We supply complete SMT lines to electronics plants. Boards still leave these lines joined in panels and are broken out by hand, which cracks solder joints and spreads glass dust.
We need an enclosed inline machine that routs the boards out of their panels.

1. Volume is 60 machines a year, at a build cost of no more than €35,000 each.
2. The first panel is 250 × 160 × 1.6 mm. It has four boards of 108 × 63 mm, held by 12 tabs in 2 mm slots. Boards and frame have 3.2 mm tooling holes, and the frame is 14 mm wide all round. One panel every 20 s.
3. For later panels, the infeed adjusts from 60 to 280 mm wide, and the cutting area is at least 300 × 280 mm. Parts stand up to 8 mm above the board and 15 mm below.
4. Cut edges lie within 0.1 mm of their true place.
5. The machine lifts panels of up to 1.5 kg. Work-holding tooling with its panel weighs up to 7.5 kg.
6. Boards travel left to right at 950 mm height with SMEMA signals, and the front rail is the fixed one. The neighbours' closed tunnels cover each side from 70 to 590 mm behind our front face and from 760 to 1,230 mm above the floor.
7. The cabinet takes at most 2.05 m along the line and 1.5 m in depth, not counting the operator's screen. Floors allow 1,200 kg.
8. Services are 230 V with 3 kW, compressed air at 0.6 MPa on 8 mm tube, and dust extraction from above on a hose of 50 mm bore.
9. Nobody can reach a turning cutter or a moving axis. Waste frames collect inside and are emptied from the front.
10. Handling is static-safe.
11. The operator's screen has a VESA 100 mount. Its keyboard support takes a 150 N lean.

# The design

**Twenty seconds a panel**

Twelve tabs at about 1 s each, plus 3 s for reading marks and moving the panel, make 15 s of cutting. Unloading, dropping the frame and reloading take about 8 s. Done one after the other, that is 23 s, so handling has to happen during cutting.

The load cases are 10 N at the bit, 1.5 kg on the gripper and 7.5 kg on a table. Each horizontal axis moves about 20 kg at 1 m/s and 5 m/s².

**Two tables, two bridges**

| Choice | Taken | Alternative | Why it loses |
|---|---|---|---|
| Work holding | two tables | one table | 23 s against 20 s |
| Heads | cutter and gripper on separate beams | both on one beam | a cutter at the left table (x −240) bars the gripper's way from infeed (−580) to right table (+240) |
| Motion in depth | tables move, about 20 kg | cutter bridge moves, about 50 kg | 250 N to accelerate it instead of 100 N |
| Bed | 20 mm steel deck on a tube frame, deck about 256 kg | 150 mm mineral casting, about 610 kg | the machine would reach about 1,300 kg |
| Gripper drive | toothed belt | 25 mm ball screw | 1,482 mm between bearings, so it whirls near 2,150 rev/min at best, and 1 m/s takes 2,400 |

Infeed (460 mm), two tables (860) and outfeed (478) stand in a row. That row sets the body width of 1,800 mm.

Tables load at y 300 and are cut at y 792. A 280 mm wide panel then needs 632 mm of table travel, and the stroke is 660. The cutter must reach from the bit setter at x −500 to where its camera, 75 mm aside, sees the far end of a 300 mm panel. That is 965 mm, and the stroke is 1,000. The gripper runs from the infeed at x −580 to the outfeed at x 552, which is 1,132 mm, and has 1,200.

**Forked posts and one beam section**

Two welded posts each have a high front arm for the gripper beam and a low rear arm for the cutter beam. The low arm keeps the working bit only 108 mm below its beam. Raised cups carry a panel's underside at 991 mm. With 15 mm parts below, it still clears the infeed rails by 13 mm.

The cost aim decides the beams. Cutter, gripper and both tables share one aluminium channel, 176 mm wide. At 5.1 m a machine, that is about 310 m a year through one die. A smaller section serves both lifts at only 0.7 m a machine, so its die is harder to justify. The channel holds the rails and the screw or belt under a folded cover that keeps glass dust off.

**What each axis needs and has**

| Axis | Needs | Has |
|---|---|---|
| Cutter X | 100 N + 125 N to spin up its screw + 30 N drag + 10 N cutting = 265 N | 750 W servo, 25 mm lead: 543 N rated |
| Tables Y | 100 N + 60 N for the screw + 30 N drag + 10 N cutting = 200 N | 400 W servo, 20 mm lead: 359 N rated |
| Gripper X | 130 N | 750 W servo, 5:1 reducer: 452 N rated, limited to 600 N peak |
| Both lifts | 10 kg × (9.8 + 4) = 138 N, + 25 N for the screw | 400 W servo, 10 mm lead: 718 N rated |
| Spindle | 10 N × 0.9 mm = 0.009 N m | 0.08 N m at 60,000 rev/min |

- **Stopping:** from 1 m/s within the 25 mm braking distance takes 20 m/s². With their screws, but before the motors' rotors, that is 900 N for the cutter and 640 N for a table, against peaks of 1,629 and 1,077 N. The belt needs 400 N of its 600.
- **Belt drive:** 600 N on a pulley of 150 mm a turn is 14.3 N m, and the reducer is rated 40. Two strands at 650 N load its shaft with 1,300 N against 3,200. The preload exceeds the peak thrust, so the slack strand stays tight.
- **Lifts:** ball screws run back under load, so both lift motors have brakes.
- **Guides:** the cutter head hangs about 0.2 m ahead of rails 108 mm apart, which puts roughly 200 N on a block. Size 20 blocks carry many times that.

**Holding and freeing the boards**

Each nest has a pocket 20 mm deep for parts below the board, a suction cup under each board, and grooves below the cutting lines. Pins locate both boards and frame. Their 1 mm tips find a 3.2 mm hole from 1.1 mm aside, so the belt-driven gripper need not be as exact as the cutter.

Four 20 mm cups lift the boards and four 12 mm cups the frame, each set on its own ejector. The boards can therefore be laid down first and the frame dropped afterwards. At 60 kPa a board cup pulls 15 N, so four give 60 N. Lifting 1.5 kg at 4 m/s² while carrying it sideways at 5 m/s², with friction of 0.5, takes 1.5 × (9.8 + 4 + 5 / 0.5) = 36 N.

Loose boards leave on a flat belt 320 mm wide. With both tables standing back, the frame falls through a 370 × 330 mm opening in the deck into the bin.

The 1.8 mm bit runs inside a brush hood that leads to the extraction hose. The brush's rim passes 15.6 mm above the panel, clear of 8 mm parts, which only the bristles touch. An air slide lifts it 40 mm to bare the collet.

**Materials and processes at 60 a year**

| Pieces | Material | Process and what it asks |
|---|---|---|
| Base and housing frames | S235 tube | sawn, drilled, welded |
| Deck | S235, 20 mm | laser cut; only the seats milled, 2 mm deep |
| Posts | S235 plate | laser cut, welded, stress relieved; 3 mm left for facing |
| Skins, doors, chute, bin | DC01 | laser cut, some bent; door corners relieved |
| Module beams | 6063 | extruded; rail seats and shoulders milled |
| Saddles, housings, heads, tables | 6061 | milled from plate |
| Dust hood | 6061, hard anodised | milled |
| Module covers, electrical plate | 5052 | laser cut; covers bent |
| Nests | phenolic laminate | milled for each panel type |
| Window | polycarbonate, 5 mm | routed; 7 mm holes on 4 mm studs let it expand |

Rails, ball screws, motors, reducer, spindle, cylinders, locks, signal tower and electrical units are bought, all but the 24 V output board.

Beams, tables and heads sit on two dowels, one in a hole and one in a slot, so scatter in dowel spacing cannot jam them.

**Keeping hands out**

Guard locks hold the front hood, four upper doors and the scrap bin by spring. They release only once the controller finds the axes at rest and a monitor finds the spindle at rest. On a stop the drives brake first, then lose torque and mains. The bin closes the chute outlet to a 6 mm gap. With a mere switch it could be pulled while the cutter still turns, so a tongue on its rear wall enters a lock of its own. This lock stands on a 60 mm high piece of tube, which keeps the tongue above the bin's floor, and it stops the machine if the tongue leaves it.

**Cables and hose**

Cables rise through grommets in the deck and reach the heads by drag chains of 75 mm radius. The tables have small chains of 35 mm radius. A stretch hose, 500 mm long at rest, works between 520 and 920 mm, so it never hangs slack. A holder on the head takes its pull.

**Assembly and service**

1. Weld and paint the base; fit electrics, bin and lower doors.
2. Bolt on the deck, then table modules, posts and both bridges with their heads.
3. Lower the welded housing over everything.
4. Slide the conveyors in through the side openings.
5. Hang upper doors, console and hood, then wire and calibrate.

Saddles have grease nipples, and each ball screw is greased through a plug in its cover.

**Check against the brief**

The model still lacks three changes named below: the gripper plate for larger panels, a dissipative nest and a lower top speed for the cutter.

| Need | Verdict |
|---|---|
| 1. €35,000 | not costed, and to be priced part by part before release; shared beam section and fabricated frame serve it |
| 2. 20 s a panel | to be tested; estimate 15 s |
| 3. Infeed width | met, 50 to 310 mm |
| 3. Cutting area | met, 350 × 320 mm on either table; handling missed for panels wider than about 185 mm or with a board field over 236 mm long |
| 3. Part heights | met at infeed, gripper and nest; on the flat outfeed belt, boards stand on their lower parts; the buyer is to be asked whether they may leave so, up to 15 mm above line height |
| 4. 0.1 mm | to be tested |
| 5. 1.5 kg and 7.5 kg | met; the cups need 36 N of their 60 N, a loaded table 200 N of its drive's 359 N |
| 6. Line height, signals, tunnels | met, save for boards that leave standing on their lower parts; openings lie at 100 to 560 mm and 788 to 1,203 mm |
| 7. Space | met, 1,836 × 1,317 mm over door handles, key and stop button |
| 7. Mass | met by estimate, 950 kg; to be weighed |
| 8. 3 kW | met by estimate: axes 0.7, spindle 0.5, 24 V supply 0.35 kW, before losses, for which 1.45 kW is left |
| 8. Air and dust connections | met; dust capture to be tested |
| 9. Guarding | locks, tunnels and bin close the openings in work, and the locks hold hood, doors and bin until spindle and axes are at rest; should the controller free one of them too early, its lock still stops the axes, and that stopping time against a reach through the hood or a door, or up the chute, is to be tested |
| 9. Waste | met, bin drawn out at the front |
| 10. Static | missed until the nests are changed, then to be tested; cups are conductive, conveyor belts and brush antistatic, and an ioniser is fitted, but the nests' plain phenolic laminate insulates and must give way to a dissipative grade with a path to earth |
| 11. Screen, 150 N | met; 150 N × 212 mm on a 150 × 4 mm neck, less two 5.5 mm holes, gives 86 MPa against the 235 MPa yield strength of S235 |

Open points and trade-offs:

- **Cutter beam:** it spans 1,354 mm between bolts with nothing beneath. An 18 kg head sags it by 0.08 mm (ends clamped) to 0.33 mm (ends hinged), and its overhang also twists the open channel. The error is mapped at calibration. No map covers the changing forces of cutting and acceleration, so how far they move the bit, of the 0.1 mm allowed, is to be worked out before release.
- **Long screws:** at 1 m/s they turn at 2,400 (cutter) and 3,000 rev/min (tables). The cutter's, 1,282 mm between bearings, whirls near 2,900 rev/min at best, so it has less than the usual fifth in hand. This stays open: its top speed must come down to 2,300 rev/min (0.96 m/s) or less, and the limits of both kinds of screw are to be worked out on their core diameters, then tested.
- **Larger panels:** they can be cut, but not all can be handled. The gripper lays a board field of at most 236 mm length wholly on the outfeed belt, and panels wider than about 185 mm overhang its plate at the rear. Before such panels run, they need a gripper plate of their own that hangs lower on shorter stems, reaches back beneath the lift's beam, where the clearance has to be worked out, and sets its cups 30 mm further right. That raises the 236 mm to 296, enough for a 300 mm panel with a frame at least 2 mm wide.
- **Waste:** both tables must stand back while a frame drops, and emptying the bin stops the machine.

design.py (build123d, millimetres) builds the pieces and their assembly, and ends with product, the parts list, where each made piece names the folder of its shop programs. Its other words: bodies: what moves as one, the first standing still; joins: how the copies of a body hold; joints: a tree, each at 0 in the pose drawn; stops: copies that meet at the end of a range; loops: pins that close a linkage; couples: gears, screws, belts and cables; cables: drawn only; order: each copy with the way it comes from, and how far; show: about six seconds of the product at work; carries: the load of its use; yearly: how many are made in a year; spec: the ratings, loads, sizes and flows of such a product; drives: what moves each axis; tools: tool points with their payload. Part 1 of 7:

FILE: design.py
"""Inline twin-table PCB depaneling router.

x runs to the right from the middle, y back from the front face, z up from the floor.
A linear module is drawn along its own x, with the motor at +x and its mounting face at z = 0.
"""
import math
from collections import defaultdict
from contextlib import contextmanager
from types import SimpleNamespace as Sizes
from typing import NamedTuple

from build123d import *


RIGHT, LEFT, BACK, FRONT = Vector(1, 0, 0), Vector(-1, 0, 0), Vector(0, 1, 0), Vector(0, -1, 0)
UP, DOWN = Vector(0, 0, 1), Vector(0, 0, -1)
SIDES = (-1, 1)
CUT = Mode.SUBTRACT

PITCH = {3: 0.5, 4: 0.7, 5: 0.8, 6: 1, 8: 1.25, 10: 1.5, 12: 1.75, 16: 2}
TAP_DRILL = {3: 2.5, 4: 3.3, 5: 4.2, 6: 5, 8: 6.8, 10: 8.5, 12: 10.2, 16: 14}
CLEARANCE = {3: 3.4, 4: 4.5, 5: 5.5, 6: 6.6, 8: 9, 10: 11, 12: 13.5}
COUNTERBORE = {3: 6.5, 4: 8, 5: 9.5, 6: 11, 8: 14, 10: 17.5, 12: 20}
CAP_HEAD = {3: (5.5, 2.5), 4: (7, 3), 5: (8.5, 4), 6: (10, 5), 8: (13, 6), 10: (16, 8), 12: (18, 10)}  # ISO 4762: head, key
BUTTON_HEAD = {3: (5.7, 2), 4: (7.6, 2.5), 5: (9.5, 3)}  # ISO 7380: head, key

RIVET_NUT = {4: (6, 9), 5: (7, 9), 8: (11, 14)}  # hole, length as set

S235, DC01 = "mild steel S235", "steel DC01"
AL6061, AL6063, AL5052 = "aluminium 6061-T6", "aluminium 6063-T6", "aluminium 5052-H32"
IVORY, BLUE, CHARCOAL, SILVER = "#cdc6b9 paint", "#5b6490 paint", "#1b1c1e paint", "#c9c8c6 paint"
BRIGHT, ANODISED_BLACK, HARD_ANODISED, UNDYED = "aluminium", "#1e1f21 aluminium", "#3c3d3b aluminium", "#a09d94 aluminium"
BLACK, GREY = "black plastic", "#b9bbbd plastic"


class Bolts(NamedTuple):
    """A pattern of screws. The points lie on the tapped face; the heads bear grip further out."""
    m: int
    length: float
    grip: float
    points: list
    out: Vector = UP
    head: str = "Cap"

    def moved(self, *places):
        return self._replace(points=[spot(place, p) for place in places for p in self.points], out=aim(places[0], self.out))


def at(origin, z=UP, x=None):
    return Location(Plane(origin, x_dir=x, z_dir=z))


def spot(place, point):
    return (place * Pos(*point)).position


def aim(place, way):
    return spot(place, way) - place.position


def grid(xs, ys, zs):
    """All points of a rectangular pattern; a single number stands for one row."""
    xs, ys, zs = (v if isinstance(v, (tuple, list)) else [v] for v in (xs, ys, zs))
    return [(x, y, z) for x in xs for y in ys for z in zs]


def pair(half, middle=0):
    return middle - half, middle + half


def tan(degrees):
    return math.tan(math.radians(degrees))


# ---------------------------------------------------------------- Cabinet
WIDTH, DEPTH, HEIGHT = 1800, 1280, 1710
HALF, MIDDLE = WIDTH / 2, DEPTH / 2
BOTTOM, SEAM, KNEE = 80, 725, 1530
CHAMFER_Y, ROOF_FALL, ROOF_RADIUS = 200, 3, 100
SKIN = 1.5
EDGE_BREAK = 0.3  # laser-cut metal is deburred by so much before it is bent, welded or coated; the edges are drawn square
TUBE, TUBE_WALL, CORNER_WALL = 90, 4, 5  # base frame
TUBE_X, TUBE_Y = HALF - SKIN - TUBE / 2, MIDDLE - SKIN - TUBE / 2
INNER_X, INNER_Y = TUBE_X - TUBE / 2, TUBE_Y - TUBE / 2
BASE_Z = (BOTTOM + SEAM) / 2
LIGHT = Sizes(w=60, h=30, wall=2)  # tube of the housing and the floor
FOOT = Sizes(plate=(250, 100, 20), inset=50, d=100, cone=30, stem=110)
DECK_Z = 750
DECK = Sizes(half=820, ys=(102, 1210), t=20, chute=((-185, 185), (210, 540)), seat=2, margin=6)  # its seats are milled into the levelled plate
SEAT_Z = DECK_Z - DECK.seat
FACING = 3  # milled off each datum face after welding and stress relief
BEARER = Sizes(side=80, wall=4, xs=(-760, -240, 240, 760))
PAD = Sizes(size=(50, 100), t=17, ys=(250, 1100))
BEARER_TOP = DECK_Z - DECK.t + DECK.seat - PAD.t
DECK_BOLT = Bolts(10, 20, 5.5, [(0, 0, PAD.t)])
PAN = Sizes(z=BOTTOM + TUBE, t=2, bearers=pair(240))
PAN_TOP = PAN.z + PAN.t

DOOR = Sizes(t=22, gap=3, base_h=444, upper_h=764, upper_z=1140, latch=53)
FRONT_DOOR_W, SIDE_DOOR_W = (v - TUBE / 2 - 2 * DOOR.gap for v in (INNER_X, INNER_Y))
HINGE = Sizes(pivot=(12, 10), zs=pair(125), h=28, pin=6, notch=(23.5, 31), opens=90)
HINGE_BOLT = Bolts(5, 14, 8, [(-DOOR.gap, 29, 0)], RIGHT)
LATCH = Sizes(w=26, h=86, barrel=16, peg=30, cam=50, cam_t=3)
KEEPER = Sizes(w=18, h=60, t=3)
LATCH_GRIP = DOOR.t + KEEPER.t + 0.8  # with play for the bend and four coats
DOOR_EARTH, UPPER_DOOR_EARTH = (at((0, 12, z), RIGHT) for z in (0, DOOR.upper_h / 2 - 80))
CAM_BOLT = Bolts(4, 10, LATCH.cam_t, [(0, 0, LATCH_GRIP)], UP, "Button")
VENT = Sizes(slot=(70, 6), pitch=(90, 18), count=(5, 6))

PILLARS = (-650, 460)
SILL_Z, ROOF_SEAM_Y, REAR_SEAM_Z = 850, 500, 1540
LOW_RAIL_Z, TOP_RAIL_Z = SEAM + LIGHT.h / 2, 1540
UPRIGHT_ZS = (SEAM + LIGHT.h, TOP_RAIL_Z - LIGHT.h / 2)
RAIL_IN = SKIN + LIGHT.w / 2
JAMB_YS = (SKIN + LIGHT.w, DEPTH - SKIN - LIGHT.w)
JAMB_X = HALF - SKIN - LIGHT.h
SPLIT_Y = 627
UPPER_DOOR_W = JAMB_YS[1] - SPLIT_Y - 1.5 * DOOR.gap
REAR_DOOR_W = JAMB_X - LIGHT.w / 2 - 2 * DOOR.gap
PORT_PANEL_W = SPLIT_Y - JAMB_YS[0] - 1.5 * DOOR.gap
PORT = Sizes(ys=(100, 560), zs=(788, 1203))
SIGHT = Sizes(xs=(196, 436), zs=(885, 955), lap=12, t=3)
PIVOT = Sizes(at=(20, 12), d=14, neck=8, h=1.4, neck_h=4.6, bore=5.2, opens=124)  # the door rides on a washer, and has as much play at the top
PIVOT_BOLT = Bolts(5, 12, PIVOT.h + PIVOT.neck_h, [(0, 0, 0)], UP, "Button")
HOUSING_BOLTS = Bolts(8, 12, LIGHT.wall, grid((-560, 100, 560), 0, 0))
SWITCH_AT = Sizes(side_y=700, rear_x=110, depth=42)
LOCK = Sizes(length=120, side=30, slot=(20, 4), slot_z=-19)
LOCK_BOLTS = Bolts(4, 35, LOCK.side - 2, grid(pair(35), 0, 0), DOWN)
TONGUE = Sizes(w=14, t=2, tab=(60, 24))
TONGUE_BOLTS = Bolts(4, 6, TONGUE.t, grid(pair(18), DOOR.t - SWITCH_AT.depth, LOCK.slot_z), BACK, "Button")

HOOD = Sizes(xs=(-670, 480), proud=30, gap=2, bottom=820, tail=15, bar=25, wall=2, opens=60)
HOOD_X, HOOD_HALF = sum(HOOD.xs) / 2, (HOOD.xs[1] - HOOD.xs[0]) / 2
WINDOW = Sizes(half=495, bottom=917, low=1420, high=1465, step=(-104, -60), r=20, lap=28, t=5, strip=(22, 2))
PANE_STUDS = grid((-450, -150, 150, 450), -HOOD.proud, (WINDOW.bottom - 16, WINDOW.high + 16))
HOOD_HINGE = Sizes(xs=pair(380), w=60, leaf=4, r=7)
ROOF_LEAF_BOLTS = Bolts(5, 12, HOOD_HINGE.leaf + SKIN, grid(pair(18), 44, -SKIN), UP, "Button")
HOOD_LEAF_BOLTS = Bolts(5, 12, HOOD_HINGE.leaf + SKIN, grid(pair(18), HOOD.tail - SKIN, 19.5), BACK, "Button")
STRUT = Sizes(foot=(50, 1490), head=(390, 1695), tube=230, guide=12, eye=20, lug=10, thread=6, lug_w=36, inset=5)
HOOD_RIB = Sizes(t=6, deep=35, bottom=1000, eye=14)
STRUT_XS = (PILLARS[0] + STRUT.inset, PILLARS[1] - STRUT.inset)
BUMPER = Sizes(at=grid(pair(480, HOOD_X), 0, HOOD.bottom + SKIN + HOOD.bar / 2), d=16, h=HOOD.proud - SKIN - HOOD.bar, hole=8)

STRIP = Sizes(x=-788, half=43, zs=(1232, 1465), lap=14, t=2, stop=1436, buttons=(1379, 1321, 1263), hole=22.3)  # IEC 60947 22 mm holes
STRIP_STUDS = grid(pair(STRIP.half + 7, STRIP.x), 0, (STRIP.zs[0] + 10, STRIP.zs[1] - 10))
STUD = Sizes(d=4, length=15)  # clinched in flush before painting
WALL_EARTH, PAN_EARTH = at((-500, 0, SILL_Z - 15), BACK), at((-580, 1130, PAN.z))
RECESS = Sizes(x=-793, z=926, w=105, h=132, deep=30)
ISOLATOR_BOX = Sizes(half=42, zs=(-72, 42), deep=78, wall=2.5, glands=(25, 56))
ISOLATOR_BOLTS = Bolts(4, 16, SKIN + ISOLATOR_BOX.wall + 5, grid(pair(24), 0, pair(24)), BACK)
LID_BOLTS = Bolts(3, 10, ISOLATOR_BOX.wall, grid(pair(ISOLATOR_BOX.half - 5), ISOLATOR_BOX.deep, (ISOLATOR_BOX.zs[0] + 5, ISOLATOR_BOX.zs[1] - 5)), BACK)
TOWER = Sizes(x=775, y=280, d=56, knuckle=70, body=188, lens=54, ring=11)

CONSOLE = Sizes(x=708, reach=35, angle=-35, arm=195, zs=(1276, 1405), lug=(44, 16), sleeve=28, bar=(8, 40), washer=1.6, bore=8.2)
LUG_ZS = (CONSOLE.zs[0] + CONSOLE.lug[1] / 2, CONSOLE.zs[1] - CONSOLE.lug[1] / 2)
SLEEVE_Z = CONSOLE.zs[0] + CONSOLE.lug[1] + CONSOLE.washer
SLEEVE_H = CONSOLE.zs[1] - CONSOLE.zs[0] - 2 * (CONSOLE.lug[1] + CONSOLE.washer)
LUG_BOLTS = Bolts(5, 16, SKIN + 6, grid(pair(13), CONSOLE.reach, 0), BACK)
TRAY = Sizes(xs=(-193, 237), neck=75, top=1535, z=1226, deep=212, slope=14, lip=20, t=4)
TRAY_BOLTS = LUG_BOLTS._replace(length=12, grip=TRAY.t, head="Button")
MONITOR = Sizes(w=368, h=305, t=36, boss=12, z=1471)
VESA_BOLTS = Bolts(4, 12, TRAY.t, grid(pair(50), 0, pair(50)), BACK, "Button")  # VESA 100
CONSOLE_LEADS = Vector(CONSOLE.x + 60, 0, MONITOR.z - 90)
ARM_SWING, CONSOLE_SWING = (-30, 39), (-10, 127)  # the arm stops short of the hood's sweep
SWING_STOP = Sizes(pin=24, ring=19, ear=6, t=4)


def roof_z(y):
    return HEIGHT - (y - CHAMFER_Y) * tan(ROOF_FALL)


def on_roof(x, y):
    return Pos(x, y, roof_z(y)) * Rot(-ROOF_FALL, 0, 0)


ROOF_EDGE = on_roof(0, ROOF_SEAM_Y)
HINGE_PLACES = [ROOF_EDGE * Pos(x, 0, 0) for x in HOOD_HINGE.xs]
HOOD_TAIL = tuple(spot(ROOF_EDGE, (0, HOOD.tail, 0)))[1:]
HOOD_AXIS = spot(ROOF_EDGE, (0, HOOD.tail + HOOD_HINGE.r, HOOD_HINGE.r))
HOOD_LOCK_AT = Vector(STRUT_XS[0], RAIL_IN, 925)
HOOD_LOCK_TILT = math.degrees(math.atan2(HOOD_AXIS.Y - HOOD_LOCK_AT.Y, HOOD_AXIS.Z - HOOD_LOCK_AT.Z))  # its slot lies along the hood's swing
HOOD_LOCK = Pos(HOOD_LOCK_AT) * Rot(-HOOD_LOCK_TILT, 0, 0) * at((0, 0, 0), LEFT, UP)
TONGUE_ROOT = Vector(STRUT_XS[0] - LOCK.slot_z, SKIN - HOOD.proud, HOOD_LOCK_AT.Z + (RAIL_IN + HOOD.proud - SKIN) * tan(HOOD_LOCK_TILT))
TONGUE_STUDS = grid(TONGUE_ROOT.X - HOOD_X, -HOOD.proud, pair(28, TONGUE_ROOT.Z - 8))
BROW = [HOOD_TAIL, (CHAMFER_Y, HEIGHT), (0, KNEE), (0, HOOD.bottom)]
HOOD_EARTH, ROOF_EARTH = (on_roof(x, ROOF_SEAM_Y - 20) * at((0, 0, h), DOWN) for x, h in ((PILLARS[0] + 50, HOOD.proud), (PILLARS[0] - 50, 0)))
STRUT_LENGTH = math.dist(STRUT.foot, STRUT.head)
STRUT_OPEN = HOOD_AXIS + (Vector(0, *STRUT.head) - HOOD_AXIS).rotate(Axis.X, -HOOD.opens) - Vector(0, *STRUT.foot)
STRUT_STROKE = STRUT_OPEN.length - STRUT_LENGTH
DUST_PORT = Sizes(x=60, y=830, d=50, bore=42, flange=84, t=5, spigot=25)
DUST_PORT_BOLTS = Bolts(4, 8, SKIN, grid(pair(24), pair(24), -SKIN), UP, "Button")
ROOF_CUFF = on_roof(DUST_PORT.x, DUST_PORT.y) * at((0, 0, -SKIN - DUST_PORT.t), DOWN)


# ---------------------------------------------------------------- Linear modules
RAIL_PITCH, COVER_T, PLAY = 60, 1.5, 0.05
BUFFER_STUD = 6
TRIP = 1  # a limit sensor switches this far outside the stroke, and the braking distance before the buffer
RETAINER_T, NUT_FLANGE, MOTOR_FLANGE = 4, 10, 8
NIP = 0.6  # a fixed bearing pair stands proud of its housing by more than its width can be under, so that the retainer always preloads it
DOWEL_SEAT, PEG_SEAT, PIN_SEAT, AXLE_SEAT = 7.97, 3.98, 2.94, 11.97  # press fits; the pins stand in laminate, which gives
DOWEL_D, DOWEL_DEPTH, PEG_DEPTH, PEG_HOLE = 8, 12, 9, 4.02
PEGS = Bolts(4, 16, 8, [])  # small dowels, which stand half out of their seats
DOWEL_SLOT = Sizes(play=0.04, float=2)  # takes one dowel of a pair: close across, free toward the other
REGISTER = 0.06  # play each side of a bearing block, between the shoulders that align the rails
SENSOR = Sizes(length=28, t=8, h=12, drop=1)  # its face lies under the wall's top, out of reach of the brass grease nipples
DOG = Sizes(length=30, t=6, h=12, gap=2)
SPLITTER = Sizes(h=24, inlets=(-14, -9, 0))
GREASE_HOLE = Sizes(x=-15, cutter_x=45, d=16)  # in the cover, over the ball screw; the cutter's is bared when its plate is lowered


def module_size(**sizes):
    """Adds the heights and screw patterns that follow from a module's main sizes."""
    s = Sizes(**sizes)
    s.deck = s.floor + s.block.h
    s.roof = s.height - COVER_T
    s.block_bolts = Bolts(s.m, *s.block.screw, grid(s.block.holes_x, pair(s.block.holes_y), s.deck))
    s.block_places = [Pos(x, y, 0) for x in pair(s.block.x) for y in pair(s.rail.y)]
    s.arm_bolts = Bolts(5, s.housing.screw, s.saddle.top - s.deck, grid(pair(s.housing.length / 4), pair(s.housing.arm - 6), s.deck))
    s.wing_points = grid(pair(s.saddle.holes), pair((s.half + s.saddle.wing) / 2), s.top)
    s.drive_bolts = Bolts(s.m + 1, *s.drive.screw, grid(s.drive.holes, pair(s.drive.half - 7), s.floor))
    s.tail_bolts = s.drive_bolts._replace(points=grid(-s.tail / 2, pair(s.drive.half - 7), s.floor))
    s.retainer_bolts = Bolts(4, 12, RETAINER_T + NIP, grid(0, pair(s.retainer - 5.5), pair(s.retainer - 5.5, s.axis)), LEFT)
    s.cover_bolts = Bolts(4, 10, COVER_T, grid(0, pair(s.cover_holes), s.roof), UP, "Button")
    s.buffer_stud = Bolts(s.m + 1, BUFFER_STUD, 0, [(0, s.buffer_y, (s.deck + s.saddle.top) / 2)], LEFT)
    s.wing_pegs = PEGS._replace(points=[(e * (s.saddle.holes - 15), e * (s.half + s.saddle.wing) / 2, 0) for e in SIDES])
    s.nipples = [Bolts(4, 5, 0, grid(pair(s.block.x + s.block.length / 2 - 5), e * s.half, s.wall_h + 5), BACK * e) for e in SIDES]
    s.sensor_place = Pos(0, -s.half, s.wall_h - SENSOR.drop - SENSOR.h / 2)
    s.dog_place = Pos(0, -s.half, s.wall_h - SENSOR.drop + DOG.gap + DOG.h / 2)
    return s


LARGE = module_size(
    name="Large", half=88, height=80, top=86, floor=14, wall=7, wall_h=52, axis=40, m=5, tail=16, retainer=25, cover_holes=26, buffer_y=36,
    rail=Sizes(y=54, w=20, h=15.5, seat=7),
    block=Sizes(x=62, w=42, h=28, length=69, under=6, holes_x=pair(16), holes_y=16, screw=(16, 10)),
    saddle=Sizes(length=200, top=60, wing=76, holes=75, groove=15, window=(42, 33)),
    housing=Sizes(length=40, half=26, arm=46, screw=25),
    drive=Sizes(length=96, lip=16, half=64, holes=(22, 64), screw=(60, 50), window=31, coupling=(40, 36, 50)),
    fixed=(15, 35, 22), loose=(15, 32, 9), locknut=(25, 10), shaft_end=12, buffer=(20, 15), braking=25)
SMALL = module_size(
    name="Small", half=60, height=64, top=68, floor=10, wall=5, wall_h=37, axis=32, m=4, tail=14, retainer=20, cover_holes=20, buffer_y=26.5,
    rail=Sizes(y=33, w=15, h=12.5, seat=7),
    block=Sizes(x=51, w=34, h=24, length=40, under=4.5, holes_x=0, holes_y=13, screw=(12, 7)),
    saddle=Sizes(length=142, top=46, wing=51, holes=50, groove=10, window=(32, 26)),
    housing=Sizes(length=28, half=19, arm=37, screw=20),
    drive=Sizes(length=74, lip=14, half=40.5, holes=(22, 48), screw=(50, 42), window=24, coupling=(30, 27, 35)),
    fixed=(12, 28, 16), loose=(10, 26, 8), locknut=(20, 8), shaft_end=10, buffer=(12, 10), braking=5)
SENSOR_BOLTS = Bolts(3, 12, SENSOR.t, grid(pair(8), 0, 0), FRONT)
DOG_BOLTS = Bolts(3, 10, DOG.t, grid(pair(8), 0, 0), FRONT)

SERVO_750 = Sizes(name="Servo 750 W", flange=80, pilot=70, circle=90, m=5, shaft=(19, 35), length=112, torque=2.4)
SERVO_400 = Sizes(name="Servo 400 W", flange=60, pilot=50, circle=70, m=4, shaft=(14, 30), length=99, torque=1.27)
SERVO_BRAKED = Sizes(**{**vars(SERVO_400), "name": "Braked servo", "length": 135})
SCREW_25 = Sizes(d=25, lead=25, nut=40, flange=62, flats=48, circle=51, m=6, length=65)  # nuts to DIN 69051 form B
SCREW_20 = Sizes(d=20, lead=20, nut=36, flange=58, flats=44, circle=47, m=6, length=57)
SCREW_16 = Sizes(d=16, lead=10, nut=28, flange=48, flats=40, circle=38, m=5, length=47)

POST = Sizes(x=717, half=62, t=8, plate=17, front=650, cover_t=2, cover_top=1050, nose=(495, 1155), spine=785, heel=(945, 860), tail=1122)
FRONT_BEAM, REAR_BEAM = Sizes(y=568, z=1210), Sizes(y=1050, z=990)
TABLE_XS = pair(240)
SADDLE_OFFSET = (45, -35)  # a Y saddle lies outward and forward of its table's middle, clear of the scrap chute
LINE_Y, LINE_Z = 300, 950  # SMEMA transport height
Z_DROP = {"Z1": 162, "Z2": 147}  # from an X saddle down to the end of its Z module


def linear_axis(name, size, stroke, drawn, feet, speed, motor, ball_screw=None, spare=0):
    """Half the free length between the end blocks is zone; drawn is the saddle's place from mid-stroke."""
    zone = (stroke + size.saddle.length) / 2 + TRIP + size.braking + size.buffer[1]
    ends = (-zone - size.tail - spare, zone + (size.drive.length - size.drive.lip if ball_screw else 0))
    count = int((2 * zone - 30) // RAIL_PITCH) + 1
    rail_bolts = Bolts(size.m, 16, size.rail.seat, [((k - (count - 1) / 2) * RAIL_PITCH, 0, size.floor) for k in range(count)])
    limit = stroke / 2 + TRIP + DOG.length / 2
    *sensors, splitter = [Pos(x, 0, 0) * size.sensor_place for x in (-limit, stroke / 2 - 40, limit, limit + 50)]
    lids = [ends[0] + size.tail / 2, zone + (10 if ball_screw else 6)] + [-zone - size.tail / 2] * bool(spare and ball_screw)
    return Sizes(name=name, size=size, stroke=stroke, drawn=drawn, feet=feet, speed=speed, motor=motor, screw=ball_screw, zone=zone, ends=ends,
                 spare=spare, grease_x=GREASE_HOLE.cutter_x if name == "Z1" else GREASE_HOLE.x,
                 rail_bolts=rail_bolts, sensors=sensors, splitter=splitter, cover_bolts=size.cover_bolts.moved(*[Pos(x, 0, 0) for x in lids]))


BEAM_BOLTS = Bolts(8, 16, 5, grid(0, pair(26), 0))
CAP_XS, CAP_DOWEL_X = (POST.x - 40, POST.x - 5), POST.x - 22
X1_PLACE = Pos(-10, REAR_BEAM.y, REAR_BEAM.z) * Rot(0, 0, 180)
X2_PLACE = Pos(-40, FRONT_BEAM.y, FRONT_BEAM.z) * Rot(0, 0, 180)
Y_PLACES = [Pos(x + s * SADDLE_OFFSET[0], 589, SEAT_Z) * Rot(0, 0, 90) for s, x in zip(SIDES, TABLE_XS)]
X1_FEET, X2_FEET = (BEAM_BOLTS.moved(*[Pos(place.position.X + s * x, 0, 0) for s in SIDES for x in CAP_XS]) for place in (X1_PLACE, X2_PLACE))
MOTOR_RELIEF = Sizes(deep=2, margin=6, r=8)  # in the left rear cap, under the X1 servo
RISER = Sizes(t=15, h=170, base=(90, 95), gusset=(120, 130, 12), gusset_x=45, holes=(50, 120), pegs=(50, 150))

X1 = linear_axis("X1", LARGE, 1000, 330, X1_FEET, 1000, SERVO_750, SCREW_25, spare=94)
X2 = linear_axis("X2", LARGE, 1200, 10, X2_FEET, 1000, SERVO_750, spare=74)
Y = linear_axis("Y", LARGE, 660, -64, BEAM_BOLTS.moved(*[Pos(x, 0, 0) for x in (-410, -130, 130, 410)]), 1000, SERVO_400, SCREW_20)
Z1, Z2 = (linear_axis(name, SMALL, stroke, stroke / 2, None, 400, SERVO_BRAKED, SCREW_16) for name, stroke in (("Z1", 100), ("Z2", 120)))
Z1.feet, Z2.feet = (Bolts(6, 20, 11, grid([a.ends[0] + Z_DROP[a.name] + z for z in RISER.holes], pair(16), 0), DOWN) for a in (Z1, Z2))
X1.dowels, X2.dowels = (grid(pair(CAP_DOWEL_X, place.position.X), 0, 0) for place in (X1_PLACE, X2_PLACE))
Y.dowels = grid(pair(440), 0, 0)

PULLEY = Sizes(d=46.5, flange=49.5, w=26, teeth=30, travel=150, z=42, x=55, idler_x=-28)  # AT5
BELT = Sizes(w=25, t=1.5, pitch=5, tip=2.5, tooth=1.2, flank=25, squeeze=0.2, peak=600)  # AT5
ANCHOR = Sizes(half=40, teeth=16, plate=8, clamp=7)
BELT_Z = PULLEY.z + PULLEY.d / 2
REDUCER = Sizes(ratio=5, flange=70, pilot=60, hub=18, length=97, shaft=(16, 51))
PULLEY_BOX = Sizes(length=95, ys=(-36, 60), slot=(88, 17))
PULLEY_SHELF = Sizes(xs=(-865, -POST.x - POST.half), ys=(500, 610))
REDUCER_PLACE = at((PULLEY.x, PULLEY_BOX.ys[0], PULLEY.z), BACK, RIGHT)
REDUCER_BOLTS = Bolts(5, 20, 12, grid(pair(26.5), pair(26.5), 0))
PULLEY_BOX_BOLTS = Bolts(6, 70, 60, [(17, -26.5, 0), (17, 49, 0), (PULLEY.x, 28, 0), (PULLEY.x, 49, 0)])
FORK = Sizes(length=68, half=60, cheek=46, top=72, ledge=12)
AXLE = (12, 80)
FORK_BOLTS = Bolts(6, 25, FORK.ledge, grid((-52, -16), pair(52), LARGE.floor))
JACK_BOLT = Bolts(6, 30, X2.spare + LARGE.tail - FORK.length, [(-FORK.length, 0, PULLEY.z)], LEFT)
BELT_CLAMP_BOLTS = Bolts(4, 25, ANCHOR.plate + ANCHOR.clamp, grid((-30, -10, 10, 30), pair(20), BELT_Z - ANCHOR.plate), UP, "Button")  # low heads, under the long cover

POST_BOLTS = Bolts(10, 30, POST.plate, grid(pair(32), (748, 905), 0))
POST_DOWELS = [(0, 665, 0), (0, 850, 0)]
POST_WAY = (-22, 700)
WAY_D = 44
POST_COVER_BOLTS = Bolts(4, 10, POST.cover_t, grid(0, POST.front + POST.cover_t, (790, 905, 1025)), FRONT, "Button")
CHAIN = Sizes(y=132, w=50, h=28, wall=3, radius=75, pitch=30, lead=60, links=41, hangs=False, tray=(32, 30), tray_half=730)
TRAY_FOOT_BOLTS = Bolts(5, 10, SKIN, grid(POST.x - 55, pair(18, CHAIN.y), 0), UP, "Button")
CHAIN_TOP = SKIN + 2 * CHAIN.radius - LARGE.top
CHAIN_BOLTS = Bolts(4, 8, CHAIN.wall, grid(0, pair(17), 0), UP, "Button")
BRACKET = Sizes(w=60, t=4, ys=(48, 80))
BRACKET_BOLTS = Bolts(5, 14, BRACKET.t, grid(pair(18), 60, RISER.t))

# ---------------------------------------------------------------- Heads and tables
SADDLE_PLATE_BOLTS = Bolts(5, 20, 9, [(x, y, 0) for x, y, _ in LARGE.wing_points])
RISER_Y = -RISER.base[1]
RISER_BOLTS = Bolts(6, 20, 8, grid((-30, 0, 30), RISER_Y + RISER.t / 2, RISER.t), DOWN)
GUSSET_FOOT_BOLTS = Bolts(6, 20, 8, grid(0, (30, 90), 0), DOWN)
GUSSET_BACK_BOLTS = Bolts(6, 20, 8, grid(0, 0, (40, 100)), FRONT)
GUSSET_PLACES = [Pos(x, RISER_Y + RISER.t, RISER.t) for x in pair(RISER.gusset_x)]
SLIDE_BOLTS = Bolts(4, 16, 7, [(y, 0, x) for x, y, _ in SMALL.wing_points], FRONT)
RISER_PEGS = PEGS._replace(points=grid(pair(48), RISER_Y + RISER.t / 2, RISER.t))
Z_PEGS = PEGS._replace(points=grid(0, RISER_Y, RISER.pegs), out=FRONT)
SLIDE_PEGS = SMALL.wing_pegs.moved(at((0, 0, 0), FRONT, UP))

CUTTER = Sizes(xs=(-105, 62), zs=(-100, 70), t=15, reach=80)
SPINDLE = Sizes(d=45, zs=(-115, 65), nose=15, bit=21, shank=3.175, through=0.8)
SPINDLE_Y = -CUTTER.t - CUTTER.reach
CLAMP = Sizes(half=32, front=40, zs=(-30, 10), slit=2)
CLAMP_Z = sum(CLAMP.zs) / 2
CLAMP_BOLTS = Bolts(6, 20, 8, grid(pair(20), CUTTER.reach, pair(10, CLAMP_Z)), BACK)
PINCH_BOLTS = Bolts(5, 40, 23, grid(-CLAMP.slit / 2, -31, pair(10, CLAMP_Z)), RIGHT)
CLAMP_PEGS = PEGS._replace(points=grid(pair(26), CUTTER.reach, CLAMP_Z), out=FRONT)
SPINDLE_AIR = (-15, 0, SPINDLE.zs[1] + 12)
DUST_HOOD = Sizes(half=32, end=98, zs=(-130, -82), room=50, room_top=-88, bore=46, port=36, gallery=32, port_x=68, port_z=-106, corner=8, brush=17)
HOSE = Sizes(d=54, cuff=(56, 36), stretch=0.4, throat=30, eye=60)
HOOD_PORT = Pos(DUST_HOOD.port_x, 0, DUST_HOOD.zs[1])
BRUSH_SCREW = at((0, -DUST_HOOD.room / 2, DUST_HOOD.zs[0] + 5), FRONT)
HOOD_SLIDE = Sizes(xs=(CLAMP.half, 56), ys=(48, 78), zs=(-30, 50), table=10, inset=0.5, foot=8, rod=(44, 67), stroke=40)
HOOD_SLIDE_BOLTS = Bolts(4, 35, HOOD_SLIDE.xs[1] - CLAMP.half, grid(CLAMP.half, 55, pair(10, CLAMP_Z)), RIGHT)
DUST_ARM_T, HOLDER_T = 4, 5
DUST_ARM_BOLTS = Bolts(4, 12, DUST_ARM_T, grid((24, 42), 26, DUST_HOOD.zs[1]))
SLIDE_FOOT_BOLTS = Bolts(4, 10, DUST_ARM_T, grid(HOOD_SLIDE.rod[0], (43, 57), DUST_HOOD.zs[1] + DUST_ARM_T), DOWN)
HOLDER_BOLTS = Bolts(5, 16, HOLDER_T, grid((15, 45), CUTTER.reach + CUTTER.t / 2, CUTTER.zs[1]))
CYLINDER = Sizes(w=16, deep=24, length=56, rod=14, out=26, stroke=20)
CYLINDER_BOLTS = Bolts(3, 30, CYLINDER.deep, [(-5, 0, -10), (5, 0, -32)], BACK)
CAMERA = Sizes(x=-75, y=SPINDLE_Y, side=29, z=5, light=66, light_z=-92, t=10)
CAMERA_BOLTS = Bolts(3, 30, 26.5, grid(CAMERA.x, CAMERA.y + CAMERA.side / 2, pair(12, CAMERA.z)), BACK)
CAMERA_BLOCK_BOLTS = Bolts(5, 20, 9, grid(pair(8, CAMERA.x), -CUTTER.t, CAMERA.z), BACK)
LIGHT_ARM_BOLTS = Bolts(4, 16, 8, grid(pair(18, CAMERA.x), -CUTTER.t, CAMERA.light_z + CAMERA.t / 2), BACK)
LIGHT_BOLTS = Bolts(3, 16, CAMERA.t, grid(pair(24, CAMERA.x), CAMERA.y, CAMERA.light_z))

LIFT = Sizes(half=90, zs=(-145, 62), t=12, shoulder=-50, notch=(47, -30), window=(22, -105, -45))
GRIPPER = Sizes(half=190, deep=190, t=10, centre=-105, gusset=(70, 90, 10))
GRIPPER_BOLTS = Bolts(5, 20, GRIPPER.t, grid((-60, 0, 60), -LIFT.t / 2, LIFT.zs[0]), DOWN)
RIB_FOOT_BOLTS = Bolts(5, 20, GRIPPER.t, grid(0, 40, 0), DOWN)
RIB_BACK_BOLTS = Bolts(5, 20, LIFT.t, grid(0, 0, (22, 55)), FRONT)
RIB_PLACES = [Pos(x, -LIFT.t, LIFT.zs[0]) * Rot(0, 0, 180) for x in pair(LIFT.half - 7)]
PANEL = Sizes(w=250, d=160, t=1.6, board=(108, 63), slot=2, tab=4, hole=(48, 26))
BOARD_AT = [(x, y) for x in pair((PANEL.board[0] + PANEL.slot) / 2) for y in pair((PANEL.board[1] + PANEL.slot) / 2)]
TOOLING_AT = [(x + s * PANEL.hole[0], y + s * PANEL.hole[1]) for x, y in BOARD_AT for s in SIDES] + [(s * 118, s * 28) for s in SIDES]  # two in each board, two in the frame
CUP_AT = BOARD_AT + [(x, y) for x in pair(118) for y in pair(55)]
STEM = Sizes(length=222, cup=7, cups=(20, 12))  # cups for a board and for the frame
EJECTOR_PLACES = [Pos(x, GRIPPER.centre, LIFT.zs[0]) for x in pair(160)]
EJECTOR_BOLTS = Bolts(4, 20, 12, grid(0, pair(25), 0))
EJECTOR_HALF = 38

TABLE = Sizes(w=380, d=360, t=15)
FIXTURE = Sizes(w=376, d=356, t=12, slip=8.1, dowels=grid(pair(178), 120, 0), knobs=grid(pair(160), pair(166), 0)[::3])  # its dowels lie off centre, so it fits one way only
NEST = Sizes(w=350, d=172, h=22, floor=2, rim=9, groove=(7, 6), boss=(16, 10), well=10)
NEST_CUP = Sizes(board=30, frame=8, stud=6, frame_at=[(x, 0) for x in pair(120)])
TOOLING_PIN = Sizes(d=3, length=25, nose=(1, 1.8))
VACUUM = Sizes(x=165, gallery=(5, 3), port=3.5, seal=(8, 2), seat=1.5)
TABLE_CHAIN = Sizes(w=30, h=14, wall=2, radius=35, pitch=20, lead=30, links=36, start=900, end=-80, hangs=True)
TABLE_CHAIN_BOLTS = Bolts(4, 10, TABLE_CHAIN.wall, grid(0, pair(9), 0), UP, "Button")
TABLE_CHAIN_RUNS = [Pos(x + s * VACUUM.x, TABLE_CHAIN.start, DECK_Z) * Rot(0, 0, -90) for s, x in zip(SIDES, TABLE_XS)]
NEST_BOLTS = Bolts(5, 25, 16, grid(pair(155), pair(30), 0) + grid(pair(55), pair(78), 0))
WORK_Z = SEAT_Z + LARGE.top + TABLE.t + FIXTURE.t + NEST.h


def z_place(a):
    """Where a Z module stands on the top of its X saddle."""
    return at((0, RISER_Y, -Z_DROP[a.name] - a.ends[0]), FRONT, UP)


# ---------------------------------------------------------------- Conveyors
STEPPER = Sizes(side=56, length=41, pilot=38.1, shaft=(6.35, 16), flat=2.7, torque=0.6)  # NEMA 23
STEPPER_BOLTS = Bolts(4, 12, 5, grid(pair(23.57), pair(23.57), 0), DOWN)
INFEED = Sizes(xs=(2 - HALF, -438), zs=(845, 963), nose=(-790, 920), flare=(15, 3, 15), t=10, ledge=4, wheels=(-880, -469), d=30, gap=PANEL.d + 0.5, widths=(50, 310), belt=1)
INFEED_YS = pair(INFEED.gap / 2, LINE_Y)
INFEED_Z = LINE_Z - INFEED.belt - INFEED.d / 2
IDLER_BOLT = Bolts(5, 16, 7, [(0, 0, 0)], UP, "Button")
STAND = Sizes(x=-600, half=68, toe=(22, 15), t=15, top=895, z=875, rod=12, seat=5)
STAND.rods = pair(50, STAND.x)
HUB = Sizes(d=16, gap=2, screw=6)  # from the stepper's flange
LEAD = Sizes(pitch=3, journal=8, nut=22, float=1.5)
KNOB = Sizes(d=40, h=22, hub=18, screw=5, gap=0.2)  # the gap to the stand is set with a feeler gauge
BUSH = Sizes(d=18, collar=24, length=25, lock=13)
STAND_YS = (INFEED_YS[0] - INFEED.t, INFEED_YS[1] + INFEED.widths[1] - PANEL.d + INFEED.t + BUSH.length)
ROD_BOLTS = Bolts(6, 20, STAND.t - STAND.seat, grid(STAND.rods, -STAND.seat, STAND.z), FRONT)
FIXED_RAIL_BOLTS = Bolts(6, 25, STAND.t, grid(pair(25, STAND.x), 0, STAND.z - 18), FRONT)
LEAD_NUT_BOLTS = Bolts(4, 14, 5, grid(pair(16, STAND.x), INFEED.t, STAND.z), BACK)
STAND_FEET = Bolts(6, 25, STAND.toe[1], grid(pair(STAND.half + 15, STAND.x), -STAND.t / 2, DECK_Z))
STAND_PLACES = [Pos(0, STAND_YS[0], 0), Pos(2 * STAND.x, STAND_YS[1], 0) * Rot(0, 0, 180)]
PICK_X, STOP_PIN = -580, Sizes(d=8, h=25)
STOP_CYLINDER = Pos(PICK_X + (PANEL.w + STOP_PIN.d) / 2, 0, 905)
EYE_BOLTS = Bolts(3, 25, 18, grid(pair(12), 0, 0), BACK)
EYE_PLACES = [Pos(x, 0, 895) for x in (-760, -512)]
OUTFEED = Sizes(xs=(420, HALF - 2), y=375, gap=330, t=12, d=36, crown=(0.4, 80), rollers=(442, 870), belt=(320, 1), legs=(520, 740), leg=22, bearing=(12, 28, 8), float=0.5)
OUTFEED_YS = pair(OUTFEED.gap / 2, OUTFEED.y)
ROLLER_Z = LINE_Z - OUTFEED.belt[1] - OUTFEED.d / 2
TAKE_UP = Sizes(axle=12, slot=12.2, travel=10)
TAKE_UP_BOLT = Bolts(5, 30, OUTFEED.rollers[0] - OUTFEED.xs[0], [(OUTFEED.rollers[0], -OUTFEED.t / 2, ROLLER_Z)], LEFT)
MOTOR_SPACER = Sizes(t=30, stub=(8, 13), flat=3.4, coupling=(20, 24), screws=(4, 20))
OUTFEED_MOTOR = at((OUTFEED.rollers[1], -OUTFEED.t - MOTOR_SPACER.t, ROLLER_Z), BACK, UP)
SPACER_BOLTS = STEPPER_BOLTS._replace(length=45, grip=STEPPER_BOLTS.grip + MOTOR_SPACER.t).moved(OUTFEED_MOTOR * Pos(0, 0, MOTOR_SPACER.t))
BED = Sizes(xs=(470, 845), t=2, h=26)
BED_BOLTS = Bolts(4, 20, OUTFEED.t, grid((500, 650, 800), 0, ROLLER_Z + 1), FRONT)
FOOT_BAR = Sizes(half=201, t=15)
FOOT_BAR_PLACES = [Pos(x, OUTFEED.y, DECK_Z) for x in OUTFEED.legs]
OUTFEED_FEET = Bolts(6, 25, FOOT_BAR.t, grid(0, pair(FOOT_BAR.half - 10), 0))
LEG_BOLTS = Bolts(6, 20, 8, grid(pair(12), pair((OUTFEED.gap + OUTFEED.t) / 2), FOOT_BAR.t), DOWN)
EXIT_EYE = at((OUTFEED.rollers[1] - 40, -OUTFEED.t / 2, LINE_Z), FRONT, RIGHT)
SETTER = Sizes(at=(-500, 792), h=WORK_Z - DECK_Z - 4)
IONISER_AT = (-560, 690)
FLANGE_BOLTS = Bolts(5, 16, 6, grid(pair(22), 0, 0))

# ---------------------------------------------------------------- Electrics
PLATE = Sizes(y=900, half=740, zs=(188, 608), t=5)  # also the drives' heat sink
PLATE_BOLTS = Bolts(5, 14, PLATE.t, grid(0, PLATE.y, (210, 430, 590)), BACK)
SERVO_DRIVE, INVERTER, STEPPER_DRIVE, SUPPLY = (50, 160, 150), (72, 140, 130), (34, 110, 76), (50, 170, 115)
FILTER, MANIFOLD, REGULATOR, MOTION_BOARD = (60, 70, 45), (150, 60, 45), (44, 80, 50), (150, 110, 30)
EARTH_BAR, EARTH_WAYS = (150, 14, 0), [14 * k - 63 for k in range(10)]
UPPER_ROW, DUCT_Z, LOWER_ROW = 495, 355, 255
GEAR = {  # what is screwed to the plate: size, height, places along it
    "Servo drive": (SERVO_DRIVE, UPPER_ROW, [-660 + 70 * k for k in range(6)]),
    "Spindle inverter": (INVERTER, UPPER_ROW, [-150]),
    "Stepper drive": (STEPPER_DRIVE, UPPER_ROW, [-60, -10, 40]),
    "Power supply": (SUPPLY, UPPER_ROW, [130]),
    "Motion terminal": (MOTION_BOARD, UPPER_ROW, [610]),
    "Mains filter": (FILTER, LOWER_ROW, [-150]),
    "Earth bar": (EARTH_BAR, LOWER_ROW, [40]),
    "Valve manifold": (MANIFOLD, LOWER_ROW, [400]),
    "Air regulator": (REGULATOR, LOWER_ROW, [560, 690])}
DUCT = Sizes(half=700, w=60, h=60, t=2, slot=12)
DUCT_BOLTS = Bolts(4, 8, DUCT.t, grid((-650, -130, 130, 650), 0, 0), UP, "Button")
DIN_RAIL = Sizes(x=-455, half=255)  # EN 60715, 35 x 7.5
DIN_BOLTS = Bolts(4, 6, 1, grid(pair(DIN_RAIL.half - 10), 0, 0), UP, "Button")
DIN_GEAR = {"Terminal strip": ((90, 60, 50), [-640]), "Breaker": ((36, 85, 75), [-560]), "Contactor": ((45, 80, 90), [-500, -450]),
            "Safety relay": ((45, 99, 114), [-390]), "Fuse block": ((50, 70, 55), [-335]),
            "Standstill monitor": ((22, 99, 114), [-294]), "Line relay": ((16, 80, 65), [-265, -240])}
BOARD = Sizes(x=380, w=216, h=90, t=1.6, standoff=12, hole=4.2, plug=10)
BOARD_TERMINALS = [(90, 31), *[(x, -32) for x in (91, 77, -21, -35, -49, -63, -77, -91, 35, 21, 7, -7, 63, 49)], (5, 31)]
BOARD_BOLTS = Bolts(3, 6, BOARD.t, grid((-100, -34, 34, 100), pair(40), 0), UP, "Button")
COMPUTER = Sizes(at=(-520, 400), size=(300, 240, 110))
COMPUTER_BOLTS = Bolts(4, 8, 3, grid(pair(160), pair(90), 0))
FAN = Sizes(places=grid(pair(560), 720, PAN_TOP), side=120, t=38, hole=114)
FAN_BOLTS = Bolts(4, 45, FAN.t, grid(pair(52.5), pair(52.5), 0))
DECK_EARTH = Bolts(4, 8, 0.8, [(-90, 1160, DECK_Z)])
INLETS = {"Mains gland": [(-640, 1130)], "Air inlet": [(560, 1130)]}
GROMMETS = {"chain": (-695, 1150), "motors": (-620, 1040), "tables": (0, 1160), "mains": (-650, 140), "infeed": (-560, 140), "outfeed": (660, 140),
            "Y1": (-550, 1000), "Y2": (550, 1000)}
MAINS_RUN = Sizes(x=-775, z=200, apart=18, cleats=(350, 850))
CLEAT_BOLT = Bolts(4, 45, 38, [(0, 0, 0)])
CLEAT_PLACES = [Pos(MAINS_RUN.x, y, PAN_TOP) for y in MAINS_RUN.cleats]
AISLE_Y, LOFT_Z, COMPUTER_PORT_Z = 1130, 625, PAN_TOP + 55  # cables run behind the electrical plate, and over it
SOCKET = Sizes(flange=36, cutout=27.5, coupling=23.8, z=60, w=50, foot=40, t=3)  # SMEMA: CPC shell 17, 14 pins, 15/16 inch coupling
SOCKET_BOLTS = Bolts(3, 6, 2.4, grid(0, pair(14.3), pair(14.3, SOCKET.z)), RIGHT, "Button")
SOCKET_FEET = Bolts(5, 14, SOCKET.t, grid(12 - SOCKET.foot, pair(18), 0))
SOCKET_PLACES = [Pos(s * (DECK.half - 5), 150, DECK_Z) * Rot(0, 0, 90 - 90 * s) for s in SIDES]

# ---------------------------------------------------------------- Scrap way
CHUTE = Sizes(half=190, ys=(200, 550), top=DECK_Z - DECK.t - 1, knee=628, outlet=(82, 468), bottom=478)
BIN = Sizes(w=400, d=360, h=270)
BIN_GUIDE = Sizes(h=30, shelf=25, lip=20, play=2, t=2, ys=(100, 560), stop=(100, 60, 5))
BIN_PLACE = Pos(sum(CHUTE.outlet) / 2, sum(CHUTE.ys) / 2, PAN_TOP + BIN_GUIDE.h)
BIN_HANDLE_BOLTS = Bolts(5, 10, SKIN, grid(pair(60), -BIN.d / 2, BIN.h - 70), BACK, "Button")
BIN_LOCK = at((BIN_PLACE.position.X, BIN_PLACE.position.Y + BIN.d / 2 + KEEPER.t + SWITCH_AT.depth - DOOR.t, PAN_TOP + LIGHT.w), DOWN, LEFT)  # behind the bin, with y inward
BULKHEAD = Sizes(y=604, ways=[*[(GROMMETS[name][0], LOFT_Z) for name in ("mains", "infeed", "outfeed")], (COMPUTER.at[0], COMPUTER_PORT_Z), (MAINS_RUN.x, MAINS_RUN.z)])
PAN_BOLTS = [COMPUTER_BOLTS.moved(Pos(*COMPUTER.at, PAN_TOP)), FAN_BOLTS.moved(*[Pos(p) for p in FAN.places]), CLEAT_BOLT.moved(*CLEAT_PLACES)]


# ---------------------------------------------------------------- Features that many pieces share
PIECES = {}


def made(name, material, finish, **more):
    """Enters a piece that the shop makes in the parts list."""
    def enter(maker):
        PIECES[name] = {"folder": maker.__name__.removeprefix("make_"), "material": material, "finish": finish, **more}
        return maker
    return enter


def bought(name, sold_as, finish=None, **more):
    """Enters a bought part in the parts list."""
    def enter(maker):
        PIECES[name] = {"bought": sold_as, **({"finish": finish} if finish else {}), **more}
        return maker
    return enter


def block(xs, ys, zs, mode=Mode.ADD):
    with Locations(tuple(sum(v) / 2 for v in (xs, ys, zs))):
        Box(*(abs(v[1] - v[0]) for v in (xs, ys, zs)), mode=mode)


def pins(points, way, d, length, mode=Mode.ADD):
    with Locations(*[at(Vector(p) + way * length / 2, way) for p in points]):
        Cylinder(d / 2, length, mode=mode)


def holes(points, way, d, depth):
    pins(points, way, d, depth, CUT)


def field(xs, ys, radius=0, mode=Mode.ADD):
    """A rectangle in the open sketch, between two limits each way."""
    with Locations((sum(xs) / 2, sum(ys) / 2)):
        if radius:
            RectangleRounded(abs(xs[1] - xs[0]), abs(ys[1] - ys[0]), radius, mode=mode)
        else:
            Rectangle(abs(xs[1] - xs[0]), abs(ys[1] - ys[0]), mode=mode)


def outline(*corners):
    """A face through corners (x, y) or (x, y, radius)."""
    if sum(a[0] * b[1] - a[1] * b[0] for a, b in zip(corners, corners[1:] + corners[:1])) < 0:
        corners = corners[::-1]
    with BuildSketch() as face:
        Polygon(*[c[:2] for c in corners], align=None)
        for x, y, radius in (c for c in corners if len(c) == 3):
            fillet(face.vertices().sort_by_distance((x, y, 0))[0], radius)
    return face.sketch


def symmetric(*half):
    """The outline whose right half is given."""
    return outline(*half, *[(-c[0], *c[1:]) for c in half[::-1]])


def beside(line, distance):
    """The polyline that runs at a distance to the left of another."""
    ways = [(Vector(b[:2]) - Vector(a[:2])).normalized() for a, b in zip(line, line[1:])]
    lefts = [Vector(-w.Y, w.X) for w in ways]
    mitres = [(a + b) / (1 + a.dot(b)) for a, b in zip(lefts[:1] + lefts, lefts + lefts[-1:])]
    return [(p[0] + m.X * distance, p[1] + m.Y * distance) for p, m in zip(line, mitres)]


def folded(line, t):
    """Section of a sheet that lies to the left of a line; corners may name their inside radius, else it is t."""
    near, far = [p[:2] for p in line], beside(line, t)
    for k in range(1, len(line) - 1):
        a, b, c = (Vector(p[:2]) for p in line[k - 1:k + 2])
        r, turns_left = line[k][2] if len(line[k]) == 3 else t, (b - a).cross(c - b).Z > 0
        near[k], far[k] = (*near[k], r + t * turns_left), (*far[k], r + t * (not turns_left))
    return outline(*near, *far[::-1])


def along_x(face, xs, mode=Mode.ADD):
    """Extrudes a face that is drawn in (y, z)."""
    extrude(Plane.YZ.offset(xs[0]) * face, xs[1] - xs[0], dir=RIGHT, mode=mode)


def along_y(face, ys, mode=Mode.ADD):
    """Extrudes a face that is drawn in (x, z)."""
    extrude(Plane.XZ.offset(-ys[0]) * face, ys[1] - ys[0], dir=BACK, mode=mode)


def along_z(face, zs, mode=Mode.ADD):
    extrude(Plane.XY.offset(zs[0]) * face, zs[1] - zs[0], dir=UP, mode=mode)


def oblong(xs, ys, radius=0):
    with BuildSketch() as face:
        field(xs, ys, radius)
    return face.sketch


def spun(*profile, place=Location(), mode=Mode.ADD):
    """Revolves a profile of (radius, height) about the z axis of a place."""
    revolve(place * (Plane.XZ * outline(*profile)), Axis(place.position, aim(place, UP)), mode=mode)


def hexagon(across, zs, mode=Mode.ADD):
    with BuildSketch() as face:
        RegularPolygon(across / 2, 6, major_radius=False)
    along_z(face.sketch, zs, mode)


def tube_section(w, h, wall):
    with BuildSketch() as face:
        RectangleRounded(w, h, 2 * wall)
        RectangleRounded(w - 2 * wall, h - 2 * wall, wall, mode=CUT)
    return face.sketch


def thread_depth(bolts):
    return math.ceil(bolts.length - bolts.grip + 1.5 * PITCH[bolts.m])


def tap(bolts, through=None):
    """Tapped holes for a pattern: through a wall, or blind with the tap drill running on."""
    holes(bolts.points, -bolts.out, bolts.m, through or thread_depth(bolts))
    if not through:
        holes(bolts.points, -bolts.out, TAP_DRILL[bolts.m], thread_depth(bolts) + math.ceil(2 * PITCH[bolts.m]))


def rivet_nut_holes(bolts, wall):
    holes(bolts.points, -bolts.out, RIVET_NUT[bolts.m][0], wall)


def clear(bolts, sink=0):
    """Clearance holes for a pattern, with counterbores of depth sink over them."""
    holes(bolts.points, bolts.out, CLEARANCE[bolts.m], bolts.grip)
    if sink:
        holes([Vector(p) + bolts.out * bolts.grip for p in bolts.points], bolts.out, COUNTERBORE[bolts.m], sink)


def peg_seats(pegs):
    holes(pegs.points, -pegs.out, PEG_SEAT, PEG_DEPTH)


def peg_holes(pegs, depth=PEG_DEPTH):
    """A slot over the first of two small dowels, and a reamed hole over the other."""
    width, (near, far), _ = dowel_slot(pegs.points, pegs.m, depth)
    with BuildSketch(Plane(pegs.points[0], x_dir=far - near, z_dir=pegs.out)) as slot:
        SlotCenterToCenter((far - near).length, width)
    extrude(slot.sketch, depth, dir=pegs.out, mode=CUT)
    holes(pegs.points[1:], pegs.out, PEG_HOLE, depth)


def dowel_slot(dowels, pin, depth):
    """Width, centres and depth of the slot over the first of two dowels; it points at the other."""
    here, other = map(Vector, dowels)
    return pin + DOWEL_SLOT.play, [here + (other - here).normalized() * v for v in pair(DOWEL_SLOT.float)], depth


def slot_and_hole(dowels, pin, hole, depth):
    """Locates an underside on two dowels, whatever their distance scatters."""
    width, centres, _ = dowel_slot(dowels, pin, depth)
    with BuildSketch() as slot:
        SlotCenterPoint(dowels[0], centres[1], width)
    along_z(slot.sketch, (0, depth), CUT)
    holes(dowels[1:], UP, hole, depth)


def seat(point, way, d, depth, lead_in=0.5):
    """A bore with a lead-in chamfer at its mouth."""
    spun((0, 0), (d / 2 + lead_in, 0), (d / 2, lead_in), (d / 2, depth), (0, depth), place=at(point, way), mode=CUT)


def thread(d, start, end, male=True, pitch=None):
    return {"male": male, "d": d, "pitch": pitch or PITCH[d], "from": list(start), "to": list(end)}


def sockets(bolts):
    """The tapped holes of a bought unit, for its entry in the parts list."""
    return [thread(bolts.m, p, Vector(p) - bolts.out * thread_depth(bolts), male=False) for p in bolts.points]


def ring(bore, outside, zs):
    with BuildPart() as part:
        spun((bore / 2, zs[0]), (outside / 2, zs[0]), (outside / 2, zs[1]), (bore / 2, zs[1]))
    return part.part


def nut(m, across, height):
    with BuildPart() as part:
        hexagon(across, (0, height))
        holes([(0, 0, 0)], UP, m, height)
    return part.part


def dowel(d, length):
    with BuildPart() as part:
        pins([(0, 0, 0)], UP, d, length)
        chamfer(part.edges().filter_by(GeomType.CIRCLE), d / 10)
    return part.part


def make_cap_screw(m, length):
    head, key = CAP_HEAD[m]
    with BuildPart() as part:
        spun((0, -length), (m / 2, -length), (m / 2, 0), (head / 2, 0), (head / 2, m), (0, m))
        hexagon(key, (0.45 * m, m), CUT)
    return part.part


def make_button_screw(m, length):
    head, key = BUTTON_HEAD[m]
    with BuildPart() as part:
        spun((0, -length), (m / 2, -length), (m / 2, 0), (head / 2, 0), (head / 2, 0.15 * m), (0.45 * m, 0.55 * m), (0, 0.55 * m))
        hexagon(key, (0.22 * m, 0.55 * m), CUT)
    return part.part

@bought("Nut M4", "ISO4032 M4")
def make_nut_m4():
    return nut(4, 7, 3.2)


def make_rivet_nut(m):  # the bulge behind the wall is left off
    d, length = RIVET_NUT[m]
    return ring(m, d, (-length, 0))


def insert_nut(m, across, body, collar, height):
    with BuildPart() as part:
        hexagon(across, (0, body))
        pins([(0, 0, body)], UP, collar, height - body)
        holes([(0, 0, 0)], UP, m, height)
    return part.part


@bought("Locking nut M4", "ISO10511 M4")
def make_locking_nut_m4():
    return insert_nut(4, 7, 3.2, 6.2, 5)


@bought("Dowel 8x24", "ISO2338 8x24")
def make_dowel():
    return dowel(DOWEL_D, 2 * DOWEL_DEPTH)


@bought("Dowel 4x16", "ISO2338 4x16")
def make_peg():
    return dowel(PEGS.m, PEGS.length)


@bought("Set screw M4x5", "ISO4026 M4x5")
def make_set_screw():
    with BuildPart() as part:
        pins([(0, 0, 0)], DOWN, 4, 5)
        hexagon(2, (-2, 0), CUT)
    return part.part


# ---------------------------------------------------------------- Base frame
def hinge_bolts(face_x, out):
    """The screws of one door's hinges, in a post whose outer face is at -y."""
    depth = HINGE_BOLT.points[0][1] - SKIN - TUBE / 2
    return HINGE_BOLT._replace(points=grid(face_x, depth, HINGE.zs), out=out)


@made("Corner post", S235, IVORY)
def make_corner_post():
    with BuildPart() as part:
        along_z(tube_section(TUBE, TUBE, CORNER_WALL), pair((SEAM - BOTTOM) / 2))
        tap(hinge_bolts(TUBE / 2, RIGHT), CORNER_WALL)
        tap(hinge_bolts(-TUBE / 2, LEFT).moved(Rot(0, 0, -90)), CORNER_WALL)
    return part.part


@made("Centre post", S235, IVORY)
def make_centre_post():
    with BuildPart() as part:
        along_z(tube_section(TUBE, TUBE, TUBE_WALL), pair((SEAM - BOTTOM) / 2 - TUBE))
    return part.part


@made("Bottom rail", S235, IVORY)
def make_bottom_rail():
    with BuildPart() as part:
        along_x(tube_section(TUBE, TUBE, TUBE_WALL), pair(INNER_X))
    return part.part


@made("Top rail", S235, IVORY)
def make_top_rail():
    with BuildPart() as part:
        along_x(tube_section(TUBE, TUBE, TUBE_WALL), pair(INNER_X))
        rivet_nut_holes(HOUSING_BOLTS.moved(Pos(0, 0, TUBE / 2)), TUBE_WALL)
    return part.part


@made("End rail", S235, IVORY)
def make_end_rail():
    with BuildPart() as part:
        along_y(tube_section(TUBE, TUBE, TUBE_WALL), pair(INNER_Y))
    return part.part


@made("Deck bearer", S235, IVORY)
def make_deck_bearer():
    with BuildPart() as part:
        along_y(tube_section(BEARER.side, BEARER.side, BEARER.wall), pair(INNER_Y))
    return part.part


@made("Deck pad", S235, IVORY)
def make_deck_pad():
    with BuildPart() as part:
        with BuildSketch():
            RectangleRounded(*PAD.size, 5)
        extrude(amount=PAD.t)
        tap(DECK_BOLT, PAD.t)
    return part.part


@made("Floor bearer", S235, IVORY)
def make_floor_bearer():
    with BuildPart() as part:
        along_y(tube_section(LIGHT.w, LIGHT.h, LIGHT.wall), pair(INNER_Y))
    return part.part


@made("Foot plate", S235, IVORY)
def make_foot_plate():
    length, width, t = FOOT.plate
    with BuildPart() as part:
        with BuildSketch():
            field((-FOOT.inset, length - FOOT.inset), pair(width / 2), 3)
        extrude(amount=t)
        holes([(0, 0, 0)], UP, 16, t)  # M16
    return part.part
